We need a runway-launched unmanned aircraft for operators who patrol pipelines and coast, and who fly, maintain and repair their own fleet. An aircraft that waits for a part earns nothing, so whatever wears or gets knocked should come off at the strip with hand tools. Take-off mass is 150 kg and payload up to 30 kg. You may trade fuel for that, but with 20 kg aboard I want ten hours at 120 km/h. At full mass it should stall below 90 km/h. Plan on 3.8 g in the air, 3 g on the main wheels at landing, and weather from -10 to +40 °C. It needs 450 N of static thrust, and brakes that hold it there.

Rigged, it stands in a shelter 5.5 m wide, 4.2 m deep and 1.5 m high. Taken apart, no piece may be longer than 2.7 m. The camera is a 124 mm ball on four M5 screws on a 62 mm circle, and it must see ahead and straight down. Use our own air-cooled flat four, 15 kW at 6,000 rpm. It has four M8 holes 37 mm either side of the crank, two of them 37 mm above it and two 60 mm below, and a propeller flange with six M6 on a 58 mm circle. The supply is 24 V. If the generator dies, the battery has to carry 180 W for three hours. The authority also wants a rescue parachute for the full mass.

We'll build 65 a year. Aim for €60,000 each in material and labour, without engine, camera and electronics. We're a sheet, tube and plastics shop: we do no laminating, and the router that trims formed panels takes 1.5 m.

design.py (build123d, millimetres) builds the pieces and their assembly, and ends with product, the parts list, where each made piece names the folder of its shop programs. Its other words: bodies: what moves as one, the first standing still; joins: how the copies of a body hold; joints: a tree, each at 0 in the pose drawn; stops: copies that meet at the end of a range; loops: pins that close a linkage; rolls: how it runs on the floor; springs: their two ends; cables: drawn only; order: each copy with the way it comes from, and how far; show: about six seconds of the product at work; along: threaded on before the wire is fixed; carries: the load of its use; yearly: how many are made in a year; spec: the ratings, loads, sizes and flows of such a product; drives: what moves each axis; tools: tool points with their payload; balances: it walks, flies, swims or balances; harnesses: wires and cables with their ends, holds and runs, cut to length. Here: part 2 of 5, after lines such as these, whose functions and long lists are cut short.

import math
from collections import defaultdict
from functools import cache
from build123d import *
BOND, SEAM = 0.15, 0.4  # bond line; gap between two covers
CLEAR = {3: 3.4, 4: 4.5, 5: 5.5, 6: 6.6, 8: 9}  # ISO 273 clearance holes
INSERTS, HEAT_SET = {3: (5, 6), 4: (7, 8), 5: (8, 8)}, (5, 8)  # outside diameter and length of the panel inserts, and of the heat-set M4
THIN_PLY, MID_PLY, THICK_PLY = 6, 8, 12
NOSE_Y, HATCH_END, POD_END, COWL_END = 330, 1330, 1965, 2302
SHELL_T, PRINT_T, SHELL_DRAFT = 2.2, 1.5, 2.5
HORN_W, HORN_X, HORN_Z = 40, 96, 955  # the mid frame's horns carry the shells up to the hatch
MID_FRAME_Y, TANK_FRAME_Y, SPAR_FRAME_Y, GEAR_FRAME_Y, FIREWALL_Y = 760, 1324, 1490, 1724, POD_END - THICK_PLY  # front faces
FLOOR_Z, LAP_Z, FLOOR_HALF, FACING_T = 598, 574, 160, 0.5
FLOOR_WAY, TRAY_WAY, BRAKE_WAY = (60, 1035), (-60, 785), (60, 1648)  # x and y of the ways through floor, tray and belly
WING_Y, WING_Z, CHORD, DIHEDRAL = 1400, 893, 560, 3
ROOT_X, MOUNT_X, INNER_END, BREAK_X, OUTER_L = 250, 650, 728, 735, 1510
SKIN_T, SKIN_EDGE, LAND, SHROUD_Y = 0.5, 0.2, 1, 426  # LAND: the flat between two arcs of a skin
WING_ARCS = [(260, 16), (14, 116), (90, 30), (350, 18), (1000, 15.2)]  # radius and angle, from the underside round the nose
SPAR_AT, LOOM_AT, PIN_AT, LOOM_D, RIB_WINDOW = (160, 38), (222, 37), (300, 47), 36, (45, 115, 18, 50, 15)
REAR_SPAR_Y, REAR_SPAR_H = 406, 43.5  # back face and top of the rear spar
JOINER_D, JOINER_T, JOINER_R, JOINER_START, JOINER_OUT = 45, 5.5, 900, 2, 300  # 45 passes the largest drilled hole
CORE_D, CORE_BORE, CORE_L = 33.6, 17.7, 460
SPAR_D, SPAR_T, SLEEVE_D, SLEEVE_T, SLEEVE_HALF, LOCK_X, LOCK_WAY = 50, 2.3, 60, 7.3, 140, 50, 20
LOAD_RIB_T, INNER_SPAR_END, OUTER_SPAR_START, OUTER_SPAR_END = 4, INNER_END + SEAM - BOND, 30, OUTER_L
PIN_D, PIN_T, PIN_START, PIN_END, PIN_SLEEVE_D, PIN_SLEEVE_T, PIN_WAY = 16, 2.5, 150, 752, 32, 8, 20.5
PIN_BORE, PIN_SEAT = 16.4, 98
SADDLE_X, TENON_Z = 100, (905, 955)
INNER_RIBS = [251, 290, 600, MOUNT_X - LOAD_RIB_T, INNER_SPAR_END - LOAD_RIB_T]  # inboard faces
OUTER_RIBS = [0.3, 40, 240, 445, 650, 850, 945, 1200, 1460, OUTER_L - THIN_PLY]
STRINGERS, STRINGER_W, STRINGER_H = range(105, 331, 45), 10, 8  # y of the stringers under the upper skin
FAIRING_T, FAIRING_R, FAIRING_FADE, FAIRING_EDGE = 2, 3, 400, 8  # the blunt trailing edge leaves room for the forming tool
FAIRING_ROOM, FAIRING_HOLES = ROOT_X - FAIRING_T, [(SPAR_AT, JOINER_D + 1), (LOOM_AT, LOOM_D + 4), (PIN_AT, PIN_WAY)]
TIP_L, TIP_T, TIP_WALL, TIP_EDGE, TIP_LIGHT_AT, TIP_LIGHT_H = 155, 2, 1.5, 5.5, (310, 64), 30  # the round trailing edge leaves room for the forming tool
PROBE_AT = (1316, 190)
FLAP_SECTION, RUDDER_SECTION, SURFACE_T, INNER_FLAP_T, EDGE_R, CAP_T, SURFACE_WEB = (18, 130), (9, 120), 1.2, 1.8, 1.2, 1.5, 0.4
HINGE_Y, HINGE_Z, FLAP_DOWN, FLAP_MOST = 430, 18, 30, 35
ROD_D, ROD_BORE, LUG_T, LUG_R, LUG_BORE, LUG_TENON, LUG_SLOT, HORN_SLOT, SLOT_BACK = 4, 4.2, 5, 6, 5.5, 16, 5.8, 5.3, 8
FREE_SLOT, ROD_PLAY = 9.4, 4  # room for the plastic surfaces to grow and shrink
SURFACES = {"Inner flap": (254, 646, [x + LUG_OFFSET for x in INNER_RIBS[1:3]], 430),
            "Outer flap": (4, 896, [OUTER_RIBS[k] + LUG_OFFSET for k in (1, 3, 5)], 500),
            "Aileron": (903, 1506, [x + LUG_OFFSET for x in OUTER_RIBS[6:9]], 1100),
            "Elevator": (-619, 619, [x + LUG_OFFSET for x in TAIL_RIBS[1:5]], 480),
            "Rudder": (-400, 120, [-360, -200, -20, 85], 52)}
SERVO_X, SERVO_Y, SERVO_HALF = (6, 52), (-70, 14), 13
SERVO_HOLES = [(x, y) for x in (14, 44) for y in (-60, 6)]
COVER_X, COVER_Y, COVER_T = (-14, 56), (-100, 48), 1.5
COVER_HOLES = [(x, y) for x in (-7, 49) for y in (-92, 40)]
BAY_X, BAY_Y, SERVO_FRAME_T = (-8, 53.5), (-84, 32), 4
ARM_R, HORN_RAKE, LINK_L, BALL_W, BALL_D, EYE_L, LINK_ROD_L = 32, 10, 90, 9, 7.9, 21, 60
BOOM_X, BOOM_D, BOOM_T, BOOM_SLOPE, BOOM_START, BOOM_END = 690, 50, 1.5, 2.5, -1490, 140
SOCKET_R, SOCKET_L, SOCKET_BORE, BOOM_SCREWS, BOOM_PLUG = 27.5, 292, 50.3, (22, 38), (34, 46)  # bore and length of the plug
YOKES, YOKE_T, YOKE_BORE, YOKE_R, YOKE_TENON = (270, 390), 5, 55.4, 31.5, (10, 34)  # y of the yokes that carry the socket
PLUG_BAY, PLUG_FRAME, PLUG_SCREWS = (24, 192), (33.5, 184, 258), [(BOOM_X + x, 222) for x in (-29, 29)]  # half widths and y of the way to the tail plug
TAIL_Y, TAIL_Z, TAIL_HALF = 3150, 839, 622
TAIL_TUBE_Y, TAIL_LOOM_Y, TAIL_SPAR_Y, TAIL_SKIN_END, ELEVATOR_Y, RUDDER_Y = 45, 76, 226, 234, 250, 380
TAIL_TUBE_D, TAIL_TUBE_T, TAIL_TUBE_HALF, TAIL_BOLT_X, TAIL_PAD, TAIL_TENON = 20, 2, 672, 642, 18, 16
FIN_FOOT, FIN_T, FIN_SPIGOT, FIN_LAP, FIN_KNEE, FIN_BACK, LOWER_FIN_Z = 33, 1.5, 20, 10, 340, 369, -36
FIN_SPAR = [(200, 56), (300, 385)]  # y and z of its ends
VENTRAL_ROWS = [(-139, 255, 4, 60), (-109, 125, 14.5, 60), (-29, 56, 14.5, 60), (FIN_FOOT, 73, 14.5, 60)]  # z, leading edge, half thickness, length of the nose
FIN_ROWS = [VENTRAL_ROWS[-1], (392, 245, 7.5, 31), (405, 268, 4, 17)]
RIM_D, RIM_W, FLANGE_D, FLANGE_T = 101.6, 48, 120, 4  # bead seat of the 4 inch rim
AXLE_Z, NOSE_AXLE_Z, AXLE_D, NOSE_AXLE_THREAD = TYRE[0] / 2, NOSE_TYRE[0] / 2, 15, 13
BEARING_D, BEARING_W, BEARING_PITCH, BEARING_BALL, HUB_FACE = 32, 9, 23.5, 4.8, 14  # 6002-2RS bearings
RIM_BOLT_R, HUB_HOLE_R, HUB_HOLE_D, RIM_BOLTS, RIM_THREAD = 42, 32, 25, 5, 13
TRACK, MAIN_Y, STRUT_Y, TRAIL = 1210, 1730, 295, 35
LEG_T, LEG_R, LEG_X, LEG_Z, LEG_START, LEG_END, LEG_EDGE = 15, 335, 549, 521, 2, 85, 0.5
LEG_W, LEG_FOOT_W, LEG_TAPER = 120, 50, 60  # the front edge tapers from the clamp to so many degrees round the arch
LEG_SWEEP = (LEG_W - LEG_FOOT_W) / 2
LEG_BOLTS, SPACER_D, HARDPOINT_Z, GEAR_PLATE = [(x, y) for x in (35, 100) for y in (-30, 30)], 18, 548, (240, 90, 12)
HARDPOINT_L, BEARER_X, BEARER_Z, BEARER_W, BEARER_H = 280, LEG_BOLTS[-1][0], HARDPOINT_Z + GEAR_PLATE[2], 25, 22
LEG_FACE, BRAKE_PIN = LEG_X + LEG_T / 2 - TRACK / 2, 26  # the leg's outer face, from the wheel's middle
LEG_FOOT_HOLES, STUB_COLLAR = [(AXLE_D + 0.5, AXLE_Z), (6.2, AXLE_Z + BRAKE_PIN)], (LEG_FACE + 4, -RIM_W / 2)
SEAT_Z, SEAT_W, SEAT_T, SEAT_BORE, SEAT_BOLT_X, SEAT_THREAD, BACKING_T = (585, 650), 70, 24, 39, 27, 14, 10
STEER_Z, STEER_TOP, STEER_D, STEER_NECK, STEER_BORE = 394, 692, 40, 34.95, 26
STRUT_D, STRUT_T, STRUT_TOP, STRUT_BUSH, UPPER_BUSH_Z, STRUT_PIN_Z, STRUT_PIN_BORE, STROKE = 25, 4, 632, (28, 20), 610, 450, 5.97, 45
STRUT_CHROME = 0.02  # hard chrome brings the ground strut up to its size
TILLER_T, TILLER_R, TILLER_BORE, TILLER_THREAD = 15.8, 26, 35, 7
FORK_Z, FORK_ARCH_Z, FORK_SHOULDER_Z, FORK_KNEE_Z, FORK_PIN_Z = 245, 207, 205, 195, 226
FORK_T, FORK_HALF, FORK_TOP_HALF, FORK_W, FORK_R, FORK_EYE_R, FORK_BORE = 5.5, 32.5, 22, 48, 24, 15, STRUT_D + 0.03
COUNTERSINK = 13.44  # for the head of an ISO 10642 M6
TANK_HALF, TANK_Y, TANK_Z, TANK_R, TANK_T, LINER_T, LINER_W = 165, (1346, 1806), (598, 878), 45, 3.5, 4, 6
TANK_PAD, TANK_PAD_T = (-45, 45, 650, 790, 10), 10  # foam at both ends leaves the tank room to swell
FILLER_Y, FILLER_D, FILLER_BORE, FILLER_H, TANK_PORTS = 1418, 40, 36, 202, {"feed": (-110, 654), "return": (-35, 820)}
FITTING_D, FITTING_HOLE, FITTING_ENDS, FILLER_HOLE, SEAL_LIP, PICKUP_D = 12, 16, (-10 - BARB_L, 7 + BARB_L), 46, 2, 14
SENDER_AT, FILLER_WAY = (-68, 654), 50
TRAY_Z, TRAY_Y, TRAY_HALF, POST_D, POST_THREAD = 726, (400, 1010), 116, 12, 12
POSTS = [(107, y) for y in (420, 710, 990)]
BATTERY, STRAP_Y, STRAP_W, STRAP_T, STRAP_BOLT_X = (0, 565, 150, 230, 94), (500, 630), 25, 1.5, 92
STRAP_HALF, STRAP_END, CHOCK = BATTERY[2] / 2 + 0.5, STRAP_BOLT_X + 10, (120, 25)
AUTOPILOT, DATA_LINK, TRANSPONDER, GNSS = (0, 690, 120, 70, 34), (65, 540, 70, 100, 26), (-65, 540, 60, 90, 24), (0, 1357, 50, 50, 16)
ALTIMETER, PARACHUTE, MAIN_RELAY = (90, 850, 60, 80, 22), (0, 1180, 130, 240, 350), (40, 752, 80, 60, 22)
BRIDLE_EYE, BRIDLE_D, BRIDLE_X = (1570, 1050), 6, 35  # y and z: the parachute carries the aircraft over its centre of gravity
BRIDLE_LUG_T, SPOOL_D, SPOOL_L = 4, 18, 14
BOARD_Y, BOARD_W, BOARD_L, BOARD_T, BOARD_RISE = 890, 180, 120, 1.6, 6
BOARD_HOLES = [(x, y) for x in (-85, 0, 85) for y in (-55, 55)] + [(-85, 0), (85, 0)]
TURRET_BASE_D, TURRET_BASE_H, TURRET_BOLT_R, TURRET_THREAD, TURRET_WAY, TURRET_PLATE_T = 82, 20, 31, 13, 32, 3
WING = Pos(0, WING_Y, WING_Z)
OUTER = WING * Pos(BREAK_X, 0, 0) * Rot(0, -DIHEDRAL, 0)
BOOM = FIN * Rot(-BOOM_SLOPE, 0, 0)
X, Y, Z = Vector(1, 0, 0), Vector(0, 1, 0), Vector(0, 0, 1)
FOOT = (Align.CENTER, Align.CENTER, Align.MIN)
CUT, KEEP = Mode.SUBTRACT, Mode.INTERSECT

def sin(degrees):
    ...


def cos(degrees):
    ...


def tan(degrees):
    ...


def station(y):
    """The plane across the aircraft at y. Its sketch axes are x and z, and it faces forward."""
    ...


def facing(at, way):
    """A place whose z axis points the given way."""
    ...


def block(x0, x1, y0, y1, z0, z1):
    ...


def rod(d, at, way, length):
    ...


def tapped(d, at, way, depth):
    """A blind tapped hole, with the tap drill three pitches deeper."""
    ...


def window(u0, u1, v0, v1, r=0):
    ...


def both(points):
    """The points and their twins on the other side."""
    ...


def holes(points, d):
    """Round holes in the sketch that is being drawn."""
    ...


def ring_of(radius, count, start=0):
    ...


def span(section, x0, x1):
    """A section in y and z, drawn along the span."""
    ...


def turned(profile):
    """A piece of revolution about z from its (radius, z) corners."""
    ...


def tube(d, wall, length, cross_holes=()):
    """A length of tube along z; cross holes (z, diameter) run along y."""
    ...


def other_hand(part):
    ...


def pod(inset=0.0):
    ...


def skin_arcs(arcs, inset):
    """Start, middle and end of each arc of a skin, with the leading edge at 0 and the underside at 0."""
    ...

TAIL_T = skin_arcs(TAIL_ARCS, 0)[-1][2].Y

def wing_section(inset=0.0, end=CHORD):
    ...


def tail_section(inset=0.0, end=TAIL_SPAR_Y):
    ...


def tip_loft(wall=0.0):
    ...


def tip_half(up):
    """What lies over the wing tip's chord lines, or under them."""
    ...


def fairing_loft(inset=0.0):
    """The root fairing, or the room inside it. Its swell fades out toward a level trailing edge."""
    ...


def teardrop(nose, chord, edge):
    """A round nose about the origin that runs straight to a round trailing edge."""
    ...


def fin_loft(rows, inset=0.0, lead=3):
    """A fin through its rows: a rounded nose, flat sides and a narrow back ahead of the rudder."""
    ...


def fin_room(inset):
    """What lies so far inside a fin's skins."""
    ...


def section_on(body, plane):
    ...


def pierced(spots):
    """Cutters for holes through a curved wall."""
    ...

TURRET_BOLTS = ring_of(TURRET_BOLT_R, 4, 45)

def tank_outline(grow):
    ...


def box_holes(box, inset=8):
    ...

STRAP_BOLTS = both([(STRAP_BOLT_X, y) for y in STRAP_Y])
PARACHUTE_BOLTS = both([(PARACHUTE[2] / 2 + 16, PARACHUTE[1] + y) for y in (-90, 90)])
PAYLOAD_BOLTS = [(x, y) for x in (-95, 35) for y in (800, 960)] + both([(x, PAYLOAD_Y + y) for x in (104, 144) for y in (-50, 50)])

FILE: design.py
def make_floor():
    with BuildPart() as floor:
        with BuildSketch(Plane.XY.offset(FLOOR_Z - MID_PLY)):
            edge = [(128, NOSE_Y + THICK_PLY), (FLOOR_HALF, 480), (FLOOR_HALF, TANK_FRAME_Y)]
            Polygon(*edge, *[(-x, y) for x, y in edge[::-1]], align=None)
            holes(both(POSTS), CLEAR[5])
            holes(STRAP_BOLTS + PARACHUTE_BOLTS + PAYLOAD_BOLTS, INSERTS[5][0] + 0.2)
            holes(box_holes(ALTIMETER) + box_holes(MAIN_RELAY), INSERTS[4][0] + 0.2)
            holes([ALTIMETER[:2]], 40)  # the altimeter looks down through it
            holes(both([FLOOR_WAY]), 24)
            for side in (1, -1):  # hand holes under the parachute, for the brake loom, and air for the battery
                add(window(side * 12, side * 88, PARACHUTE[1] - 70, PARACHUTE[1] + 70, 25), mode=CUT)
                add(window(side * 12, side * 60, BATTERY[1] - 95, BATTERY[1] + 95, 20), mode=CUT)
            add(window(-65, 65, NOSE_Y - 10, NOSE_Y + 88, 15), mode=CUT)  # room for the nose leg's lower bolts
        extrude(amount=MID_PLY, dir=Z)
    return floor.part


def make_tray():
    with BuildPart() as tray:
        with BuildSketch(Plane.XY.offset(TRAY_Z - THIN_PLY)):
            add(window(-TRAY_HALF, TRAY_HALF, *TRAY_Y, 15))
            holes(both(POSTS), CLEAR[5])
            holes([at for box in (AUTOPILOT, DATA_LINK, TRANSPONDER) for at in box_holes(box)], CLEAR[4])
            holes([(x, BOARD_Y + y) for x, y in BOARD_HOLES], INSERTS[3][0] + 0.2)
            holes([TRAY_WAY], 30)
            for side in (1, -1):  # it lifts out past the mid frame's horns
                add(window(side * (HORN_X - 2), side * 200, MID_FRAME_Y - 6, MID_FRAME_Y + 46, 6), mode=CUT)
            add([window(-70, 70, BOARD_Y - 42, BOARD_Y + 42, 15), window(-85, 85, TRAY_Y[0] + 25, TRAY_Y[0] + 75, 15)], mode=CUT)
        extrude(amount=THIN_PLY)
    return tray.part


def make_tray_post():
    length = TRAY_Z - THIN_PLY - FLOOR_Z
    with BuildPart() as post:
        Cylinder(POST_D / 2, length, align=FOOT)
        add([tapped(5, (0, 0, 0), Z, POST_THREAD), tapped(5, (0, 0, length), -Z, POST_THREAD)], mode=CUT)
    return post.part


def make_battery_strap():
    half, top, end = STRAP_HALF, BATTERY[4], STRAP_END
    with BuildPart() as strap:
        with BuildSketch(Plane.XZ) as side:
            port = [(half, top), (half, 0), (end, 0), (end, STRAP_T), (half + STRAP_T, STRAP_T), (half + STRAP_T, top + STRAP_T)]
            Polygon(*port, *[(-x, z) for x, z in port[::-1]], align=None)
            for corner, radius in ((port[0], STRAP_T), (port[4], STRAP_T), (port[1], 2 * STRAP_T), (port[5], 2 * STRAP_T)):
                fillet([side.vertices().sort_by_distance((*at, 0))[0] for at in both([corner])], radius)
        extrude(amount=STRAP_W / 2, both=True)
        add([rod(CLEAR[5], at, Z, STRAP_T) for at in both([(STRAP_BOLT_X, 0, 0)])], mode=CUT)
    return strap.part


def make_battery_chock():
    with BuildPart() as chock:
        Box(*CHOCK, THICK_PLY, align=FOOT)
    return chock.part


def make_power_board():
    with BuildPart() as board:
        with BuildSketch():
            Rectangle(BOARD_W, BOARD_L)
            holes(BOARD_HOLES, 3.2)
        extrude(amount=BOARD_T)
    return board.part


def make_wing_saddle():
    with BuildPart() as saddle:
        with BuildSketch(Plane.YZ):
            add(window(SPAR_FRAME_Y + THICK_PLY, GEAR_FRAME_Y, 884, 995))
            add(window(SPAR_FRAME_Y, GEAR_FRAME_Y + THICK_PLY, *TENON_Z))
            holes([(WING_Y + SPAR_AT[0], WING_Z + SPAR_AT[1])], SLEEVE_D + 2 * BOND)
            holes([(WING_Y + PIN_AT[0], WING_Z + PIN_AT[1])], PIN_SLEEVE_D + 2 * BOND)
        extrude(amount=THICK_PLY / 2, both=True)
    return saddle.part


def make_centre_sleeve():
    """Takes both joiners. The wing bolts draw them against its upper wall."""
    with BuildPart() as sleeve:
        add(tube(SLEEVE_D, SLEEVE_T, 2 * SLEEVE_HALF))
        for z in (SLEEVE_HALF - LOCK_X, SLEEVE_HALF + LOCK_X):
            add(rod(CLEAR[8], (0, 0, z), Y, SLEEVE_D), mode=CUT)
    return sleeve.part


def make_pin_sleeve():
    """Each end is honed as deep as the rear pin goes in."""
    length = 2 * (FAIRING_ROOM - BOND)
    with BuildPart() as sleeve:
        add(tube(PIN_SLEEVE_D, PIN_SLEEVE_T, length))
        add([rod(PIN_BORE, (0, 0, 0), Z, PIN_SEAT), rod(PIN_BORE, (0, 0, length), -Z, PIN_SEAT)], mode=CUT)
    return sleeve.part


def make_bridle_lug():
    """Two of them hang the wing's centre sleeve from the parachute; the pin sleeve keeps them upright."""
    (y0, z0), (y1, z1), (y2, z2) = *[(WING_Y + y, WING_Z + z) for y, z in (SPAR_AT, PIN_AT)], BRIDLE_EYE
    with BuildPart() as lug:
        with BuildSketch(Plane.YZ):
            Polygon((y0 - 30, z0), (y0 + 30, z0), (y2 + 14, z2), (y2 - 14, z2), align=None)
            Polygon((y0, z0 - 26), (y1, z1 - 12), (y1, z1 + 12), (y0, z0 + 26), align=None)
            for at, bore, rim in (((y0, z0), SLEEVE_D + 2 * BOND, 14), ((y1, z1), PIN_SLEEVE_D + 2 * BOND, 7), (BRIDLE_EYE, 8.2, 12)):
                with Locations(at):
                    Circle(bore / 2 + rim)
                holes([at], bore)
        extrude(amount=BRIDLE_LUG_T / 2, both=True)
    return lug.part


def make_bridle_spool():
    """The bridle's spliced eye lies round it."""
    return turned(ring(SPOOL_D, 8.2, SPOOL_L))


def tank_form(inset=0.0):
    with BuildPart() as form:
        add(block(inset - TANK_HALF, TANK_HALF - inset, TANK_Y[0] + inset, TANK_Y[1] - inset, TANK_Z[0] + inset, TANK_Z[1] - inset))
        fillet(form.edges(), TANK_R - inset)
    return form.part


def tank_holes():
    return [(Vector(0, FILLER_Y, TANK_Z[1]), Z, FILLER_HOLE)] + [(Vector(x, TANK_Y[1], z), Y, FITTING_HOLE) for x, z in (*TANK_PORTS.values(), SENDER_AT)]


def make_fuel_tank():
    """Rotomoulded and without baffles"""
    with BuildPart() as tank:
        add(tank_form())
        add(tank_form(TANK_T), mode=CUT)
        add(pierced(tank_holes()), mode=CUT)
    return tank.part


def make_tank_liner():
    with BuildPart() as liner:
        with BuildSketch(station(0)):
            add(tank_outline(LINER_T))
            add(tank_outline(0), mode=CUT)
        extrude(amount=LINER_W, dir=Y)
    return liner.part


def tank_end(thickness):
    with BuildPart() as piece:
        with BuildSketch(station(0)):
            add(window(*TANK_PAD))
        extrude(amount=thickness, dir=Y)
    return piece.part


def make_tank_pad():
    return tank_end(TANK_PAD_T)


def make_tank_stop():
    return tank_end(MID_PLY)


def make_turret_plate():
    """Spreads the load of the turret's screws over the chin pan."""
    with BuildPart() as plate:
        with BuildSketch():
            Circle(TURRET_BASE_D / 2)
            holes(TURRET_BOLTS, CLEAR[5])
            holes([(0, 0)], TURRET_WAY)
        extrude(amount=TURRET_PLATE_T)
    return plate.part


# ---------------------------------------------------------------- Wing

def servo_offset(rise):
    """How far a servo's shaft lies ahead of a hinge that is so much higher."""
    return round(math.sqrt(LINK_L ** 2 - rise ** 2), 2)


WING_SERVO_Y = HINGE_Y - servo_offset(HINGE_Z - SERVO_HALF)
TAIL_SERVO_Y = ELEVATOR_Y - servo_offset(TAIL_T / 2 - SERVO_HALF)


def servo_bay(screw_d):
    """The opening for a servo, with the holes for its cover's screws."""
    with BuildSketch() as bay:
        add(window(*BAY_X, *BAY_Y, 3))
        with Locations(*COVER_HOLES):
            Circle(screw_d / 2)
    return bay.sketch


def cut_edges(piece):
    """Both edges of a thin wall's outline and of its openings, which are deburred."""
    rim = [*piece.faces().filter_by(Axis.X), *piece.faces().filter_by(Axis.Y)]
    return [edge for face in rim for edge in face.edges() if edge.length > 1.5 * SKIN_T]


def wing_skin(x0, x1, surfaces, openings=()):
    with BuildPart() as skin:
        with BuildSketch(Plane.YZ.offset(x0)):
            add(wing_section(0, SHROUD_Y))
            add(wing_section(SKIN_T, SHROUD_Y + 10), mode=CUT)
            add(window(REAR_SPAR_Y, CHORD, -5, 10), mode=CUT)
        extrude(amount=x1 - x0, dir=X)
        with BuildSketch():
            with Locations(*[(SURFACES[name][3], WING_SERVO_Y) for name in surfaces]):
                add(servo_bay(CLEAR[4]))
            for opening in openings:
                add(opening)
        extrude(amount=2, both=True, mode=CUT)
        fillet(cut_edges(skin), SKIN_EDGE)
    return skin.part


SOCKET = WING.inverse() * BOOM * Pos(0, BOOM_START, 0) * Rot(-90, 0, 0)  # the front end of the boom's socket, in the wing's frame


def make_port_inner_wing_skin():
    front, ring_half = SOCKET.position.Y - 2, YOKE_R + SEAM
    openings = [window(BOOM_X - SOCKET_R, BOOM_X + SOCKET_R, front, CHORD), window(BOOM_X - PLUG_BAY[0], BOOM_X + PLUG_BAY[0], PLUG_BAY[1], CHORD, 3)]
    openings += [window(BOOM_X - ring_half, BOOM_X + ring_half, y - YOKE_T / 2 - SEAM, y + YOKE_T / 2 + SEAM) for y in YOKES]
    return wing_skin(ROOT_X + SEAM, INNER_END, ["Inner flap"], openings + [Pos(*at) * Circle(CLEAR[4] / 2) for at in PLUG_SCREWS])


def make_starboard_inner_wing_skin():
    return other_hand(make_port_inner_wing_skin())


def make_port_outer_wing_skin():
    return wing_skin(0, OUTER_L, ["Outer flap", "Aileron"], [Pos(*PROBE_AT) * Circle(8)])


def make_starboard_outer_wing_skin():
    return other_hand(wing_skin(0, OUTER_L, ["Outer flap", "Aileron"]))


def stringer_seats():
    """The middle of each stringer's face under the skin, and its slope."""
    arcs, seats = [Edge.make_three_point_arc(*arc) for arc in skin_arcs(WING_ARCS, SKIN_T + BOND)[-2:]], []
    for y in STRINGERS:
        arc = next(arc for arc in arcs if y < (arc @ 1).X)
        slope = math.degrees(math.asin((arc.arc_center.X - y) / arc.radius))
        seats.append((y, arc.arc_center.Y + arc.radius * cos(slope), slope))
    return seats


def rib_outline(pin_bore):
    with BuildSketch() as outline:
        add(wing_section(SKIN_T + BOND, REAR_SPAR_Y - THIN_PLY))
        holes([SPAR_AT], SPAR_D + 2 * BOND)
        holes([LOOM_AT], LOOM_D)
        holes([PIN_AT], pin_bore)
        holes([(355, 27)], 30)
        add(window(*RIB_WINDOW), mode=CUT)
    return outline.sketch


def make_wing_rib():
    with BuildPart() as rib:
        with BuildSketch(Plane.YZ):
            add(rib_outline(PIN_D + 0.6))
            with Locations(*[Pos(y, z) * Rot(0, 0, slope) for y, z, slope in stringer_seats()]):
                Rectangle(STRINGER_W + 2 * BOND, 2 * (STRINGER_H + BOND), mode=CUT)
        extrude(amount=THIN_PLY / 2, both=True)
    return rib.part


def make_load_rib():
    """Two metal ribs take the boom's yokes; a third, at the root, hands the boom's moment to spar and rear pin."""
    with BuildPart() as rib:
        with BuildSketch(Plane.YZ):
            add(rib_outline(PIN_D + 2 * BOND))
            for y in YOKES:
                add(window(y - YOKE_T / 2 - BOND, y + YOKE_T / 2 + BOND, YOKE_TENON[0] - BOND, YOKE_TENON[1] + BOND), mode=CUT)
        extrude(amount=LOAD_RIB_T / 2, both=True)
    return rib.part


def stringer(x0, x1):
    """Bonded under the upper skin, which it keeps from buckling."""
    return span(window(-STRINGER_W / 2, STRINGER_W / 2, -STRINGER_H / 2, STRINGER_H / 2), x0, x1)


def make_inner_stringer():
    return stringer(INNER_RIBS[0] + LOAD_RIB_T, INNER_RIBS[3])


def make_outer_stringer():
    return stringer(OUTER_RIBS[0], OUTER_L)


def rear_spar(outline, y, hinge_z, surfaces):
    """A web with a mortise for each hinge lug."""
    with BuildPart() as spar:
        with BuildSketch(station(y)):
            add(outline)
            with Locations(*[(x, hinge_z) for name in surfaces for x in SURFACES[name][2]]):
                Rectangle(LUG_T + 2 * BOND, LUG_TENON + 2 * BOND, mode=CUT)
        extrude(amount=THIN_PLY / 2, both=True)
    return spar.part


def make_inner_rear_spar():
    return rear_spar(window(INNER_RIBS[0], MOUNT_X, SKIN_T + BOND, REAR_SPAR_H), 0, HINGE_Z, ["Inner flap"])


def make_outer_rear_spar():
    return rear_spar(window(OUTER_RIBS[0], OUTER_SPAR_END, SKIN_T + BOND, REAR_SPAR_H), 0, HINGE_Z, ["Outer flap", "Aileron"])


def make_inner_spar():
    return tube(SPAR_D, SPAR_T, INNER_SPAR_END - INNER_RIBS[0])


def make_outer_spar():
    return tube(SPAR_D, SPAR_T, OUTER_SPAR_END - OUTER_SPAR_START)


JOINER_KNEE = BREAK_X - SPAR_AT[1] * tan(DIHEDRAL / 2)


def make_wing_joiner():
    """Bonded into the outer spar; it slides through the inner panel into the pod, and its bend sets the dihedral."""
    with BuildPart() as joiner:
        with BuildLine():
            FilletPolyline((JOINER_START, 0, 0), (JOINER_KNEE, 0, 0), (JOINER_KNEE + JOINER_OUT * cos(DIHEDRAL), 0, JOINER_OUT * sin(DIHEDRAL)), radius=JOINER_R)
        with BuildSketch(Plane.YZ.offset(JOINER_START)):
            Circle(JOINER_D / 2)
            Circle(JOINER_D / 2 - JOINER_T, mode=CUT)
        sweep()
        add(rod(CLEAR[8], (LOCK_X, 0, 0), Z, JOINER_D), mode=CUT)
    return joiner.part


def make_joiner_core():
    """Bonded into the joiner's root, where the wing bends it most. The wing bolt screws into it."""
    with BuildPart() as core:
        with BuildSketch(Plane.YZ.offset(JOINER_START)):
            Circle(CORE_D / 2)
            Circle(CORE_BORE / 2, mode=CUT)
        extrude(amount=CORE_L)
        add(rod(8, (LOCK_X, 0, 0), Z, CORE_D), mode=CUT)
    return core.part


def fairing_room():
    return fairing_loft(FAIRING_T) & block(0, FAIRING_ROOM, -200, 2 * CHORD, -200, 200)


def make_port_root_fairing():
    with BuildPart() as fairing:
        add(fairing_loft())
        trailing_edge, end = fairing.faces().sort_by(Axis.Y)[-1], fairing.faces().sort_by(Axis.X)[-1]
        fillet({*trailing_edge.edges().sort_by(Axis.X)[1:], *end.edges()}, FAIRING_R)
        add(fairing_room(), mode=CUT)
        add(WING.inverse() * pod(-BOND), mode=CUT)
        with BuildSketch(Plane.YZ.offset(ROOT_X)):
            for at, d in FAIRING_HOLES:
                with Locations(at):
                    Circle(d / 2)
        extrude(amount=4, both=True, mode=CUT)
    return fairing.part


def make_starboard_root_fairing():
    return other_hand(make_port_root_fairing())


def tip_skin(up):
    """One half of the port wing tip, whose underside sweeps up to the light."""
    with BuildPart() as skin:
        add(tip_loft() & tip_half(up))
        add(tip_loft(TIP_WALL), mode=CUT)
    return skin.part


def make_port_upper_wing_tip():
    return tip_skin(1)


def make_port_lower_wing_tip():
    return tip_skin(-1)


def make_starboard_upper_wing_tip():
    return other_hand(tip_skin(1))


def make_starboard_lower_wing_tip():
    return other_hand(tip_skin(-1))


def make_tip_rib():
    with BuildPart() as rib:
        with BuildSketch(Plane.YZ):
            add(window(0, REAR_SPAR_Y, 0, 100))
            add(section_on(tip_loft(TIP_WALL + BOND), Plane.YZ.offset(THIN_PLY)), mode=KEEP)
            add(window(120, 330, 16, 50, 15), mode=CUT)
        extrude(amount=THIN_PLY / 2, both=True)
    return rib.part


def make_tip_plate():
    with BuildPart() as plate:
        with BuildSketch(Plane.YZ):
            add(section_on(tip_loft(), Plane.YZ.offset(TIP_L - TIP_T - BOND)))
            holes([TIP_LIGHT_AT], 14)
        extrude(amount=TIP_T / 2, both=True)
    return plate.part


def socket_profile():
    bore = SOCKET_BORE / 2
    return [*ring(2 * SOCKET_R, SOCKET_BORE, SOCKET_L, edge=0.4)[:-1], (bore + 1, SOCKET_L), (bore, SOCKET_L - 3)]


def make_boom_socket():
    with BuildPart() as socket:
        add(turned(socket_profile()))
        add([rod(CLEAR[6], (0, 0, z), Y, BOOM_D) for z in BOOM_SCREWS], mode=CUT)
    return socket.part


def boom_yoke(y):
    """It closes round the boom's socket, and has a tenon in the load rib on each side."""
    centre = (BOOM_X, SOCKET.position.Z - (y - SOCKET.position.Y) * tan(BOOM_SLOPE))
    top = math.floor((wing_section(SKIN_T + BOND) & window(y + YOKE_T / 2, CHORD, 0, 100)).bounding_box().max.Y)
    with BuildPart() as yoke:
        with BuildSketch(station(0)):
            add(window(MOUNT_X, INNER_RIBS[-1], SKIN_T + BOND, min(top, centre[1] + YOKE_R + 10)))
            add(window(INNER_RIBS[-2], INNER_SPAR_END, *YOKE_TENON))
            with Locations(centre):
                Circle(YOKE_R)
            holes([centre], YOKE_BORE)
        extrude(amount=YOKE_T / 2, both=True)
    return yoke.part


def make_front_boom_yoke():
    return boom_yoke(YOKES[0])


def make_rear_boom_yoke():
    return boom_yoke(YOKES[1])


def make_port_boom_fairing():
    """The fixed trailing edge between the flaps. Its hood rides on the boom's socket."""
    with BuildPart() as fairing:
        with BuildSketch(Plane.YZ.offset(MOUNT_X + 6 + SEAM)):
            Polygon((REAR_SPAR_Y + BOND, 0), (CHORD - 10, 0), (CHORD - 10, 3), (REAR_SPAR_Y + BOND, REAR_SPAR_H), align=None)
        extrude(amount=INNER_END - MOUNT_X - 6, dir=X)
        hood = SOCKET * rod(2 * (SOCKET_R + BOND + PRINT_T), (0, 0, 0), Z, SOCKET_L)
        add(hood & block(MOUNT_X, INNER_END, REAR_SPAR_Y + BOND, CHORD - 10, 0, REAR_SPAR_H))
        add(SOCKET * rod(2 * (SOCKET_R + BOND), (0, 0, 0), Z, SOCKET_L), mode=CUT)
    return fairing.part


def make_starboard_boom_fairing():
    return other_hand(make_port_boom_fairing())


def make_plug_frame():
    """Inside the skin, round the way to the tail plug."""
    half, front, back = PLUG_FRAME
    with BuildPart() as frame:
        with BuildSketch():
            add(window(-half, half, front, back, 3))
            add(window(-PLUG_BAY[0], PLUG_BAY[0], PLUG_BAY[1], CHORD, 3), mode=CUT)
            holes([(x - BOOM_X, y) for x, y in PLUG_SCREWS], 4)
        extrude(amount=SERVO_FRAME_T)
    return frame.part


def make_boom_nose():
    """Fairs the socket's front, and comes off for the tail plug."""
    (half, front, _), axis = PLUG_FRAME, Pos(-BOOM_X, 0, 0) * SOCKET
    with BuildPart() as nose:
        add(axis * turned([(0, -62), (18, -62), (SOCKET_R, -5), (SOCKET_R, 0), (0, 0)]))
        with BuildSketch():
            add(window(-half, half, front, CHORD, 6))
            holes([(x - BOOM_X, y) for x, y in PLUG_SCREWS], CLEAR[4])
        extrude(amount=-COVER_T)
        add(axis * turned([(0, -60), (16.5, -60), (SOCKET_R - 2, -5), (SOCKET_R - 2, 0), (0, 0)]), mode=CUT)
        add([block(-50, 50, 0, CHORD, 0, 50), axis * block(-50, 50, -50, 50, -SEAM, CHORD)], mode=CUT)
    return nose.part


def make_port_end_rib():
    """Closes the inner panel. Its rim shows at the seam, and fills the wedge that the dihedral leaves."""
    with BuildPart() as rib:
        add(span(wing_section(0, REAR_SPAR_Y), INNER_END + SEAM, BREAK_X))
        pocket = wing_section(7, REAR_SPAR_Y - 7) - window(0, PIN_AT[0] - 30, 0, 100)  # solid round joiner and loom
        add(span(pocket, INNER_END + SEAM + PRINT_T, BREAK_X), mode=CUT)
        with BuildSketch(Plane.YZ.offset(MOUNT_X)):
            add(window(*RIB_WINDOW))
            for at, d in ((SPAR_AT, JOINER_D + 1.5), (LOOM_AT, LOOM_D), (PIN_AT, PIN_D + 2 * BOND)):
                with Locations(at):
                    Circle(d / 2)
        extrude(amount=BREAK_X - MOUNT_X, dir=X, mode=CUT)
        add(WING.inverse() * OUTER * block(-SEAM / 2, 20, -10, CHORD, -10, 100), mode=CUT)
    return rib.part


def make_starboard_end_rib():
    return other_hand(make_port_end_rib())


def make_rear_pin():
    """Bonded in the inner panel; one end locates it in the pod, the other locates the outer panel."""
    return tube(PIN_D, PIN_T, PIN_END - PIN_START)


# ---------------------------------------------------------------- Control surfaces

def section_of(name):
    return RUDDER_SECTION if name == "Rudder" else FLAP_SECTION


def wedge(nose, chord):
    """Half the angle between a surface's two faces."""
    return math.degrees(math.asin((nose - EDGE_R) / (chord - EDGE_R)))


def surface_profile(name):
    """A skin with two webs; the first carries the bore for the hinge rod."""
    (nose, chord), wall = section_of(name), INNER_FLAP_T if name == "Inner flap" else SURFACE_T
    outside = teardrop(nose, chord, EDGE_R)
    with BuildSketch() as profile:
        add(outside)
        add(teardrop(nose - wall, (nose - wall - 1) / sin(wedge(nose, chord)) + 1, 1), mode=CUT)
        with Locations((0, 0), (SURFACE_WEB * chord, 0)):
            Rectangle(wall, 3 * nose)
        Circle(ROD_BORE / 2 + wall)
        add(outside, mode=KEEP)
        holes([(0, 0)], ROD_BORE)
    return profile.sketch


def surface_slots(name):
    """The middle lug locates a plastic surface, and the others float."""
    _, _, lugs, horn_x = SURFACES[name]
    fixed = lugs if name == "Inner flap" else [lugs[len(lugs) // 2]]
    return sorted([(x, LUG_SLOT if x in fixed else FREE_SLOT) for x in lugs] + [(horn_x, HORN_SLOT)])


def surface(name):
    with BuildPart() as piece:
        add(span(surface_profile(name), *SURFACES[name][:2]))
        add([block(x - w / 2, x + w / 2, -30, SLOT_BACK, -30, 30) for x, w in surface_slots(name)], mode=CUT)
    return piece.part


def make_inner_flap():
    """Of aluminium, so its ends and slots are deburred."""
    outside = teardrop(*FLAP_SECTION, EDGE_R).wire()
    with BuildPart() as flap:
        add(surface("Inner flap"))
        fillet([edge for edge in cut_edges(flap) if outside.distance_to(((edge @ 0.5).Y, (edge @ 0.5).Z)) < 0.01], SKIN_EDGE)
    return flap.part


def make_outer_flap():
    return surface("Outer flap")


def make_aileron():
    return surface("Aileron")


def make_elevator():
    return surface("Elevator")


def make_rudder():
    return surface("Rudder")


def make_surface_end_cap():
    return span(teardrop(*FLAP_SECTION, EDGE_R), -CAP_T / 2, CAP_T / 2)


def make_rudder_end_cap():
    return span(teardrop(*RUDDER_SECTION, EDGE_R), -CAP_T / 2, CAP_T / 2)


def hinge_rod(name):
    """Runs the whole length of a surface. It is bonded to one end cap, and stops short of the other."""
    x0, x1 = SURFACES[name][:2]
    return span(Circle(ROD_D / 2), x0, x1 - ROD_PLAY)


def make_inner_flap_rod():
    return hinge_rod("Inner flap")


def make_outer_flap_rod():
    return hinge_rod("Outer flap")


def make_aileron_rod():
    return hinge_rod("Aileron")


def make_elevator_rod():
    return hinge_rod("Elevator")


def make_rudder_rod():
    return hinge_rod("Rudder")


def make_hinge_lug():
    shoulder = REAR_SPAR_Y - HINGE_Y
    with BuildPart() as lug:
        with BuildSketch(Plane.YZ):
            Circle(LUG_R)
            top = [(0, LUG_R), (shoulder + 8, LUG_R), (shoulder + 3, 12), (shoulder, 12), (shoulder, LUG_TENON / 2), (-66, LUG_TENON / 2), (-68, 6)]
            Polygon(*top, *[(y, -z) for y, z in top[::-1]], align=None)
            holes([(0, 0)], LUG_BORE)
        extrude(amount=LUG_T / 2, both=True)
    return lug.part


HORN_PIN = (ARM_R * sin(HORN_RAKE), -ARM_R * cos(HORN_RAKE))


def horn(nose, chord):
    """It sits in a slot, on the hinge rod, and its foot is bonded along the surface's underside, as far as the second web."""
    under = lambda y: (y * sin(wedge(nose, chord)) - nose - BOND) / cos(wedge(nose, chord))
    back, toe, (y, z) = SLOT_BACK - BOND, SURFACE_WEB * chord + 8, HORN_PIN
    with BuildPart() as piece:
        with BuildSketch(Plane.YZ):
            Polygon((-LUG_R, 0), (y - LUG_R, z), (y + LUG_R, z), (22, under(22) - 9), (toe, under(toe) - 4), (toe, under(toe)), (back, under(back)),
                    (back, LUG_R), (0, LUG_R), align=None)
            with Locations((0, 0), HORN_PIN):
                Circle(LUG_R)
            holes([(0, 0)], ROD_BORE)
            holes([HORN_PIN], 3)
        extrude(amount=LUG_T / 2, both=True)
    return piece.part


def make_surface_horn():
    return horn(*FLAP_SECTION)


def make_rudder_horn():
    return horn(*RUDDER_SECTION)


def make_servo_cover():
    """The servo is screwed to its inside, and comes out with it."""
    with BuildPart() as cover:
        with BuildSketch():
            add(window(*COVER_X, *COVER_Y, 6))
            add(window(-4, 4, -24, 24, 2), mode=CUT)
            holes(COVER_HOLES + SERVO_HOLES, CLEAR[4])
        extrude(amount=COVER_T / 2, both=True)
    return cover.part


def make_servo_frame():
    with BuildPart() as frame:
        with BuildSketch():
            add(window(COVER_X[0] - 3, COVER_X[1] + 6, *COVER_Y, 6))
            add(servo_bay(4), mode=CUT)
        extrude(amount=SERVO_FRAME_T / 2, both=True)
    return frame.part


# ---------------------------------------------------------------- Booms and tail

BOOM_EYE, BOOM_EYE_D = (-TAIL_TUBE_Y * sin(BOOM_SLOPE), TAIL_TUBE_Y * cos(BOOM_SLOPE) - BOOM_START), TAIL_TUBE_D + 0.5


def make_boom():
    """Its screws are at the front end, where it is hardly bent. The tailplane's spar ends in its eye, and locks the tail fitting on it."""
    with BuildPart() as boom:
        add(tube(BOOM_D, BOOM_T, BOOM_END - BOOM_START))
        add([rod(CLEAR[6], (0, 0, z), Y, BOOM_D) for z in BOOM_SCREWS], mode=CUT)
        add(rod(BOOM_EYE_D, (-BOOM_D, *BOOM_EYE), X, 2 * BOOM_D), mode=CUT)
    return boom.part


def boom_plug_profile():
    return ring(BOOM_D - 2 * (BOOM_T + BOND), *BOOM_PLUG, edge=0.5)


def make_boom_plug():
    """Bonded into the boom; the boom's screws go into it, and the tail loom through it."""
    with BuildPart() as plug:
        add(turned(boom_plug_profile()))
        add([rod(6, (0, 0, z), Y, BOOM_D) for z in BOOM_SCREWS], mode=CUT)
    return plug.part

def make_tailplane_skin():
    with BuildPart() as skin:
        with BuildSketch(Plane.YZ):
            add(tail_section(0, TAIL_SKIN_END))
            add(tail_section(SKIN_T, TAIL_SKIN_END + 10), mode=CUT)
        extrude(amount=TAIL_HALF, both=True)
        with BuildSketch(Plane.XY.offset(-TAIL_T / 2)):
            with Locations((SURFACES["Elevator"][3], TAIL_SERVO_Y)):
                add(servo_bay(CLEAR[4]))
        extrude(amount=2, both=True, mode=CUT)
        fillet(cut_edges(skin), SKIN_EDGE)
    return skin.part


def make_tailplane_rib():
    with BuildPart() as rib:
        with BuildSketch(Plane.YZ):
            add(tail_section(SKIN_T + BOND, TAIL_SPAR_Y - THIN_PLY))
            holes([(TAIL_TUBE_Y, 0)], TAIL_TUBE_D + 2 * BOND)
            holes([(TAIL_LOOM_Y, 0)], 20)
            add(window(105, 200, -9, 9, 8), mode=CUT)
        extrude(amount=THIN_PLY / 2, both=True)
    return rib.part


def make_tailplane_spar():
    return tube(TAIL_TUBE_D, TAIL_TUBE_T, 2 * TAIL_TUBE_HALF, [(TAIL_TUBE_HALF + side * TAIL_BOLT_X, CLEAR[6]) for side in (1, -1)])


def make_tailplane_rear_spar():
    """Its tenons pin the tailplane to the tail fittings."""
    half, end = TAIL_T / 2 - SKIN_T - BOND, TAIL_HALF + TAIL_TENON
    return rear_spar(window(-TAIL_HALF, TAIL_HALF, -half, half) + window(-end, end, -10, 10), 0, 0, ["Elevator"])


def rudder_lugs(low, high):
    """The hinge lugs on the back of a fin between two heights."""
    with BuildPart() as lugs:
        with BuildSketch(*[Plane.XY.offset(-x) for x in SURFACES["Rudder"][2] if low < -x < high]):
            add(window(-4.5, 4.5, FIN_BACK - 1, RUDDER_Y))
            with Locations((0, RUDDER_Y)):
                Circle(LUG_R)
            holes([(0, RUDDER_Y)], LUG_BORE)
        extrude(amount=LUG_T / 2, both=True)
    return lugs.part


RUDDER_HINGE = Plane((0, RUDDER_Y, 0), x_dir=-Z, z_dir=X).location  # in the fin's frame; the servo's cover faces inboard
RUDDER_RISE = VENTRAL_ROWS[1][2] - SERVO_HALF


def fin_way(z0, z1, inset=0.0):
    return block(inset - 8, 8 - inset, 150 + inset, FIN_KNEE - inset, z0, z1)


def make_port_tail_fitting():
    """Boom socket, fin root and the tailplane's root in one hollow piece."""
    axis, root, bore = Rot(-BOOM_SLOPE - 90, 0, 0), TAIL_HALF + SEAM - BOOM_X, BOOM_D / 2 + BOND
    half, end, spigot_end = TAIL_T / 2, ELEVATOR_Y + FLAP_SECTION[1], FIN_KNEE - FIN_LAP - SEAM
    with BuildSketch() as stub:
        add(tail_section(0, ELEVATOR_Y))
        Polygon((ELEVATOR_Y, -half), (end, -EDGE_R), (end, EDGE_R), (ELEVATOR_Y, half), align=None)
    with BuildSketch() as cells:
        add(window(62, TAIL_SPAR_Y - THIN_PLY - 3, PRINT_T - half, half - PRINT_T, 3))
        top = [(end - 35, 4), (ELEVATOR_Y, half - PRINT_T), (TAIL_SPAR_Y + 3, half - PRINT_T)]
        Polygon(*top, *[(y, -z) for y, z in top[::-1]], align=None)
    with BuildPart() as fitting:
        add(fin_loft(VENTRAL_ROWS) & block(-20, 20, 0, RUDDER_Y, LOWER_FIN_Z, FIN_FOOT))
        add(axis * turned([(0, -12), (bore + 1.2, -12), (SOCKET_R, -3), (SOCKET_R, 155), (22, 230), (12, 305), (0, 305)]))
        add(span(stub.sketch, root, 0) - block(-13, 1, FIN_BACK - 1, end + 1, -20, 20))
        add(rod(14, (TAIL_BOLT_X - BOOM_X, TAIL_TUBE_Y, -TAIL_PAD), Z, 2 * TAIL_PAD))
        add(fin_room(FIN_T + BOND) & block(-20, 20, 0, spigot_end, FIN_FOOT, FIN_FOOT + FIN_SPIGOT))
        add(fin_loft(VENTRAL_ROWS, PRINT_T) & block(-20, 20, 0, RUDDER_Y, LOWER_FIN_Z + 2, FIN_FOOT - 2), mode=CUT)
        add(fin_loft(FIN_ROWS[:2], FIN_T + 2) & block(-20, 20, 0, spigot_end - 2, FIN_FOOT + 0.5, FIN_FOOT + FIN_SPIGOT), mode=CUT)
        add(fin_way(LOWER_FIN_Z - 1, FIN_FOOT + 1), mode=CUT)
        add(span(cells.sketch, root + PRINT_T, 0), mode=CUT)
        add(axis * rod(2 * SOCKET_R - 1, (0, 0, 0), Z, BOOM_END + 2))
        add(axis * turned([(0, -12), (bore, -12), (bore, BOOM_END), (23.5, BOOM_END), (23.5, BOOM_END + 3), (SOCKET_R - PRINT_T, 155),
                           (22 - PRINT_T, 230), (12 - PRINT_T, 304), (0, 304)]), mode=CUT)
        add(rod(22, (root, TAIL_LOOM_Y, 0), X, 3), mode=CUT)
        add(rod(TAIL_TUBE_D + 0.4, (root, TAIL_TUBE_Y, 0), X, TAIL_TUBE_HALF - TAIL_HALF), mode=CUT)
        add(block(root, root + TAIL_TENON, TAIL_SPAR_Y - THIN_PLY - 0.2, TAIL_SPAR_Y + 0.2, -10.2, 10.2), mode=CUT)
        add(rod(CLEAR[6], (TAIL_BOLT_X - BOOM_X, TAIL_TUBE_Y, -TAIL_PAD), Z, 2 * TAIL_PAD), mode=CUT)
        add(rudder_lugs(LOWER_FIN_Z, FIN_FOOT))
    return fitting.part


def make_starboard_tail_fitting():
    return other_hand(make_port_tail_fitting())


def make_port_lower_fin():
    """Holds the rudder's servo. Its spigot goes into the tail fitting."""
    bay = RUDDER_HINGE * Pos(SURFACES["Rudder"][3], -servo_offset(RUDDER_RISE), -RUDDER_RISE - SERVO_HALF)
    with BuildPart() as fin:
        add(fin_loft(VENTRAL_ROWS) & block(-20, 20, 0, RUDDER_Y, VENTRAL_ROWS[0][0], LOWER_FIN_Z))
        add(fin_way(LOWER_FIN_Z, LOWER_FIN_Z + 4, 0.2))
        add(fin_loft(VENTRAL_ROWS, PRINT_T) & block(-20, 20, 0, RUDDER_Y, VENTRAL_ROWS[0][0] + 6, LOWER_FIN_Z - 2), mode=CUT)
        add(fin_way(LOWER_FIN_Z - 3, LOWER_FIN_Z + 5, 2), mode=CUT)
        add([bay * rod(10, (x, y, 0.5), Z, 11) for x, y in COVER_HOLES])
        add([bay * rod(HEAT_SET[0] - 0.2, (x, y, 0), Z, 10) for x, y in COVER_HOLES], mode=CUT)
        add(bay * block(*BAY_X, *BAY_Y, -1, 3), mode=CUT)
        add(rudder_lugs(VENTRAL_ROWS[0][0], LOWER_FIN_Z))
    return fin.part


def make_starboard_lower_fin():
    return other_hand(make_port_lower_fin())


def make_port_fin_skin():
    """One side of either fin. Its foot laps over the tail fitting's spigot, and its back over the post."""
    with BuildPart() as skin:
        add(fin_loft(FIN_ROWS) & block(BOND / 2, 20, 0, FIN_KNEE - SEAM, FIN_FOOT + BOND, 500))
        fillet(skin.faces().sort_by(Axis.Z)[-1].edges().sort_by(Axis.X)[-2:], FIN_T)
        add(fin_room(FIN_T), mode=CUT)
    return skin.part


def make_starboard_fin_skin():
    return other_hand(make_port_fin_skin())


def make_fin_post():
    """A channel that closes the back of the fin, and carries the rudder."""
    tongue, top = FIN_KNEE - FIN_LAP, FIN_SPAR[1][1]
    with BuildPart() as post:
        add(fin_loft(FIN_ROWS) & block(-20, 20, FIN_KNEE, RUDDER_Y, 0, 500))
        add(fin_room(FIN_T + BOND) & block(-20, 20, tongue, FIN_KNEE, FIN_FOOT, 500))
        add(fin_loft(FIN_ROWS[:2], PRINT_T) & block(-20, 20, FIN_KNEE + 2, RUDDER_Y, FIN_FOOT + 2, top), mode=CUT)
        add(fin_loft(FIN_ROWS[:2], FIN_T + BOND + PRINT_T) & block(-20, 20, tongue, FIN_KNEE + 2, FIN_FOOT + 2, top), mode=CUT)
        add(rudder_lugs(FIN_FOOT, FIN_ROWS[-1][0]))
    return post.part


FIN_SPAR_AT = Plane((0, *FIN_SPAR[0]), x_dir=X, z_dir=Vector(0, *FIN_SPAR[1]) - Vector(0, *FIN_SPAR[0])).location


def make_fin_spar():
    """A tapered web between the skins."""
    (z0, _, root, _), (z1, _, tip, _) = FIN_ROWS[:2]
    foot, head = (root + (tip - root) * (z - z0) / (z1 - z0) - FIN_T - BOND for _, z in FIN_SPAR)
    with BuildPart() as spar:
        with BuildSketch(station(0)):
            Polygon((-foot, 0), (foot, 0), *both([(head, math.dist(*FIN_SPAR))]), align=None)
        extrude(amount=THIN_PLY / 2, both=True)
    return spar.part


# ---------------------------------------------------------------- Landing gear

LEG_KNEE = LEG_X - LEG_R  # where the arch begins


def leg_station(angle):
    """The plane across the leg, so far round its arch. Its sketch axes point aft and outward."""
    return Plane((LEG_KNEE + LEG_R * sin(angle), 0, LEG_Z - LEG_R * (1 - cos(angle))), x_dir=Y, z_dir=(cos(angle), 0, -sin(angle)))


def leg_front(angle):
    """y of the leg's front edge there."""
    level = LEG_KNEE - GEAR_PLATE[0] / 2
    return 2 * LEG_SWEEP * min(1, (level + LEG_R * math.radians(angle)) / (level + LEG_R * math.radians(LEG_TAPER))) - LEG_W / 2


def make_port_main_leg():
    """Arched, tapered leaf spring."""
    with BuildPart() as leg:
        with BuildSketch(Plane.XZ):
            for grow, mode in ((LEG_T / 2, Mode.ADD), (-LEG_T / 2, CUT)):
                add(window(-LEG_X, LEG_X + grow, -LEG_Z, LEG_Z + grow, LEG_R + grow), mode=mode)
            add(window(LEG_START, 2 * LEG_X, LEG_END, 2 * LEG_Z), mode=KEEP)
        extrude(amount=LEG_W / 2, both=True)
        with BuildSketch(Plane.XY.offset(LEG_Z)):
            Polygon((GEAR_PLATE[0] / 2, -LEG_W / 2), (LEG_KNEE, -LEG_W), (LEG_KNEE, leg_front(0)), align=None)
        extrude(amount=LEG_T, both=True, mode=CUT)
        for angle in range(0, LEG_TAPER + 1, 10):
            with BuildSketch(leg_station(angle)):
                add(window(-LEG_W, leg_front(angle), -LEG_T, LEG_T))
        loft(ruled=True, mode=CUT)
        add(leg_station(LEG_TAPER).location * block(-LEG_W, leg_front(LEG_TAPER), -LEG_R, LEG_T, 0, LEG_Z), mode=CUT)
        rim = [face for face in leg.faces() if abs(face.normal_at().Y) > 0.9] + [leg.faces().sort_by(axis)[0] for axis in (Axis.X, Axis.Z)]
        chamfer([edge for face in rim for edge in face.edges() if edge.length > 2 * LEG_T or face in rim[-2:]], LEG_EDGE)
        add([rod(CLEAR[8], (x, y, LEG_Z - LEG_T), Z, 2 * LEG_T) for x, y in LEG_BOLTS], mode=CUT)
        add([rod(d, (LEG_X - LEG_T, LEG_SWEEP, z), X, 2 * LEG_T) for d, z in LEG_FOOT_HOLES], mode=CUT)
    return leg.part


def make_starboard_main_leg():
    """The same blank, rolled the other way."""
    with BuildPart() as leg:
        add(make_port_main_leg())
        mirror(about=Plane.XZ, mode=Mode.REPLACE)
    return leg.part


def gear_plate(length, inner_hole):
    with BuildPart() as plate:
        with BuildSketch():
            RectangleRounded(length, GEAR_PLATE[1], 12)
            holes(both(LEG_BOLTS[:2]), inner_hole)
            holes(both(LEG_BOLTS[2:]), CLEAR[8])
        extrude(amount=GEAR_PLATE[2])
    return plate.part


def make_gear_hardpoint():
    return gear_plate(HARDPOINT_L, 8)


def make_gear_bearer():
    """The outer leg bolts screw into it. It takes the wheel's drag forward, to a mortise in the spar frame."""
    with BuildPart() as bearer:
        with BuildSketch(station(SPAR_FRAME_Y - MAIN_Y)):
            Rectangle(BEARER_W, BEARER_H)
        extrude(amount=MAIN_Y + GEAR_PLATE[1] / 2 - SPAR_FRAME_Y, dir=Y)
        add([rod(8, (0, y, -BEARER_H / 2), Z, BEARER_H) for _, y in LEG_BOLTS[2:]], mode=CUT)
    return bearer.part


def make_leg_clamp():
    return gear_plate(GEAR_PLATE[0], CLEAR[8])


def ring(outside, bore, length, edge=0.3):
    """Corners of a plain ring with broken outer edges."""
    r = outside / 2
    return [(bore / 2, 0), (r - edge, 0), (r, edge), (r, length - edge), (r - edge, length), (bore / 2, length)]


def make_leg_spacer():
    """Carries the leg's load through the belly, clear of the shell."""
    return turned(ring(SPACER_D, CLEAR[8], HARDPOINT_Z - LEG_Z - LEG_T / 2))


def hub_profile():
    half, seat, back = RIM_W / 2, BEARING_D / 2 - 0.01, RIM_W / 2 + FLANGE_T  # N7 seats
    return [(seat + 0.5, -half), (RIM_D / 2 - 1, -half), (RIM_D / 2, 1 - half), (RIM_D / 2, half), (FLANGE_D / 2 - 1, half), (FLANGE_D / 2, half + 1),
            (FLANGE_D / 2, back - 1), (FLANGE_D / 2 - 1, back), (48, back), (45, HUB_FACE), (seat + 0.5, HUB_FACE), (seat, HUB_FACE - 0.5),
            (seat, HUB_FACE - BEARING_W), (seat - 2, HUB_FACE - BEARING_W), (seat - 2, BEARING_W - half), (seat, BEARING_W - half), (seat, 0.5 - half)]


def make_wheel_hub():
    with BuildPart() as hub:
        add(turned(hub_profile()))
        add([rod(HUB_HOLE_D, (x, y, -RIM_W / 2), Z, RIM_W) for x, y in ring_of(HUB_HOLE_R, RIM_BOLTS, 180)], mode=CUT)
        add([tapped(5, (x, y, -RIM_W / 2), Z, RIM_THREAD) for x, y in ring_of(RIM_BOLT_R, RIM_BOLTS)], mode=CUT)
    return hub.part


def make_rim_flange():
    with BuildPart() as flange:
        with BuildSketch():
            Circle(FLANGE_D / 2)
            holes([(0, 0)], 68)
            holes(ring_of(RIM_BOLT_R, RIM_BOLTS), CLEAR[5])
        extrude(amount=FLANGE_T)
    return flange.part


AXLE_THREAD, AXLE_RELIEF = 19, 3  # M12 at both ends


def axle_profile(z0, z1, collar=()):
    """A journal from z0 to z1 with a threaded end on each side."""
    r = AXLE_D / 2 - 0.005
    end = [(r, -0.5), (r - 0.5, 0), (4.7, 0), (4.7, AXLE_RELIEF), (6, AXLE_RELIEF), (6, AXLE_THREAD - 1.2), (4.8, AXLE_THREAD), (0, AXLE_THREAD)]
    middle = [(r, collar[0]), (10, collar[0]), (10, collar[1]), (r, collar[1])] if collar else []
    return [(u, z0 - v) for u, v in end[::-1]] + middle + [(u, z1 + v) for u, v in end]


STUB_JOURNAL = (LEG_FACE - LEG_T - 1.5, HUB_FACE + 1.5)


def make_stub_axle():
    return turned(axle_profile(*STUB_JOURNAL, STUB_COLLAR))


def nose_axle_profile():
    return ring(AXLE_D - 0.01, 0, 2 * FORK_HALF, edge=0.5)


def make_nose_axle():
    """It lies between the fork's legs, and a countersunk screw goes into each end."""
    with BuildPart() as axle:
        add(turned(nose_axle_profile()))
        add([tapped(6, (0, 0, 0), Z, NOSE_AXLE_THREAD), tapped(6, (0, 0, 2 * FORK_HALF), -Z, NOSE_AXLE_THREAD)], mode=CUT)
    return axle.part


def make_bearing_spacer():
    return turned(ring(19.5, AXLE_D + 0.5, HUB_FACE + RIM_W / 2 - 2 * BEARING_W))


def make_short_axle_spacer():
    return turned(ring(19.5, AXLE_D + 0.5, FORK_HALF - RIM_W / 2))


def make_long_axle_spacer():
    return turned(ring(19.5, AXLE_D + 0.5, FORK_HALF - HUB_FACE))


def fork_cheek():
    """The fork as seen from the side. Its legs taper from the knee to the eye."""
    axle, knees = Vector(TRAIL, NOSE_AXLE_Z), [Vector(side * FORK_W / 2, FORK_KNEE_Z) for side in (1, -1)]
    back, front = (axle + (knee - axle).normalized().rotate(Axis.Z, -side * math.degrees(math.acos(FORK_EYE_R / (knee - axle).length))) * FORK_EYE_R
                   for side, knee in zip((1, -1), knees))
    with BuildSketch() as cheek:
        with BuildLine():
            ThreePointArc(front, axle - Y * FORK_EYE_R, back)
            Polyline(back, knees[0], (FORK_W / 2, FORK_Z), (-FORK_W / 2, FORK_Z), knees[1], front)
        make_face()
        fillet(cheek.vertices().group_by(Axis.Y)[-2], 60)
        fillet(cheek.vertices().group_by(Axis.Y)[-1], 2)
    return cheek.sketch


def fork_shoulder():
    """The arc from a leg's outer face in to the spring's seat, in x and z."""
    return Edge.make_tangent_arc((FORK_HALF + FORK_T, FORK_SHOULDER_Z), (0, 1), (FORK_TOP_HALF, FORK_Z))


def make_nose_fork():
    """Its thin legs lie close along the tyre. The strut is bonded and pinned in its crown."""
    outside = FORK_HALF + FORK_T
    with BuildPart() as fork:
        with BuildSketch(Plane.XZ):
            with BuildLine():
                add(shoulder := fork_shoulder())
                Polyline(shoulder @ 1, (0, FORK_Z), (0, 0), (outside, 0), shoulder @ 0)
            make_face()
            mirror(about=Plane.YZ)
            add(window(-FORK_HALF, FORK_HALF, -FORK_R, FORK_ARCH_Z, FORK_R), mode=CUT)
        extrude(amount=2 * FORK_W, both=True)
        add(span(fork_cheek(), -2 * outside, 2 * outside), mode=KEEP)
        add([rod(FORK_BORE, (0, 0, FORK_Z), -Z, FORK_Z - FORK_KNEE_Z), rod(STRUT_PIN_BORE, (0, -FORK_W, FORK_PIN_Z), Y, 2 * FORK_W)], mode=CUT)
        with Locations(*[facing((side * outside, TRAIL, NOSE_AXLE_Z), X * side) for side in (1, -1)]):
            CounterSinkHole(CLEAR[6] / 2, COUNTERSINK / 2, 2 * FORK_T, 90)
    return fork.part


STRUT_Z = FORK_ARCH_Z


def make_nose_strut():
    return tube(STRUT_D - 2 * STRUT_CHROME, STRUT_T - STRUT_CHROME, STRUT_TOP - STRUT_Z, [(z - STRUT_Z, STRUT_PIN_BORE) for z in (FORK_PIN_Z, STRUT_PIN_Z)])


def steering_profile():
    seat, deep, shoulder, r = STRUT_BUSH[0] / 2, STRUT_BUSH[1], SEAT_Z[0] - 2, STEER_NECK / 2
    return [(seat + 0.5, STEER_Z), (STEER_D / 2 - 0.5, STEER_Z), (STEER_D / 2, STEER_Z + 0.5), (STEER_D / 2, shoulder), (r, shoulder), (r, STEER_TOP - 0.5),
            (r - 0.5, STEER_TOP), (seat + 0.5, STEER_TOP), (seat, STEER_TOP - 0.5), (seat, UPPER_BUSH_Z), (STEER_BORE / 2, UPPER_BUSH_Z),
            (STEER_BORE / 2, STEER_Z + deep), (seat, STEER_Z + deep), (seat, STEER_Z + 0.5)]


STEER_SLOT, DOG_HOLE, TILLER_Z = 6.2, 4.1, STEER_TOP - TILLER_T / 2


def make_steering_tube():
    """The strut slides inside it. The strut's cross pin runs in its slots, which steer the strut and end its stroke."""
    with BuildPart() as piece:
        add(turned(steering_profile()))
        with BuildSketch(Plane.XZ):
            with Locations((0, STRUT_PIN_Z + STROKE / 2)):
                SlotOverall(STROKE + 6, STEER_SLOT, rotation=90)
        extrude(amount=STEER_D, both=True, mode=CUT)
        add(rod(DOG_HOLE, (0, 0, TILLER_Z), Y, STEER_D), mode=CUT)  # the set screw's dog drives the tube, and keeps it from dropping
        add(rod(STRUT_PIN_BORE, (-STEER_D, 0, TILLER_Z), X, 2 * STEER_D), mode=CUT)  # the damper's upper pin
    return piece.part


def tiller_outline():
    with BuildSketch() as outline:
        add(Rot(0, 0, -90) * teardrop(TILLER_R, ARM_R + 7, 7))
    return outline.sketch


def make_tiller():
    with BuildPart() as tiller:
        extrude(tiller_outline(), amount=TILLER_T / 2, both=True)
        Cylinder(TILLER_BORE / 2, TILLER_T, mode=CUT)
        chamfer([edge for edge in tiller.edges().filter_by(GeomType.CIRCLE) if edge.is_closed], 0.5)
        add([rod(3, (0, -ARM_R, TILLER_T / 2), -Z, TILLER_THREAD), rod(2.5, (0, -ARM_R, TILLER_T / 2), -Z, TILLER_T), rod(6, (0, 0, 0), Y, 2 * TILLER_R)], mode=CUT)
    return tiller.part


def seat_outline():
    back = NOSE_Y - STRUT_Y
    with BuildSketch() as outline:
        add(window(-SEAT_W / 2, SEAT_W / 2, -27, back))
        fillet(outline.vertices().group_by(Axis.Y)[0], 25)
    return outline.sketch
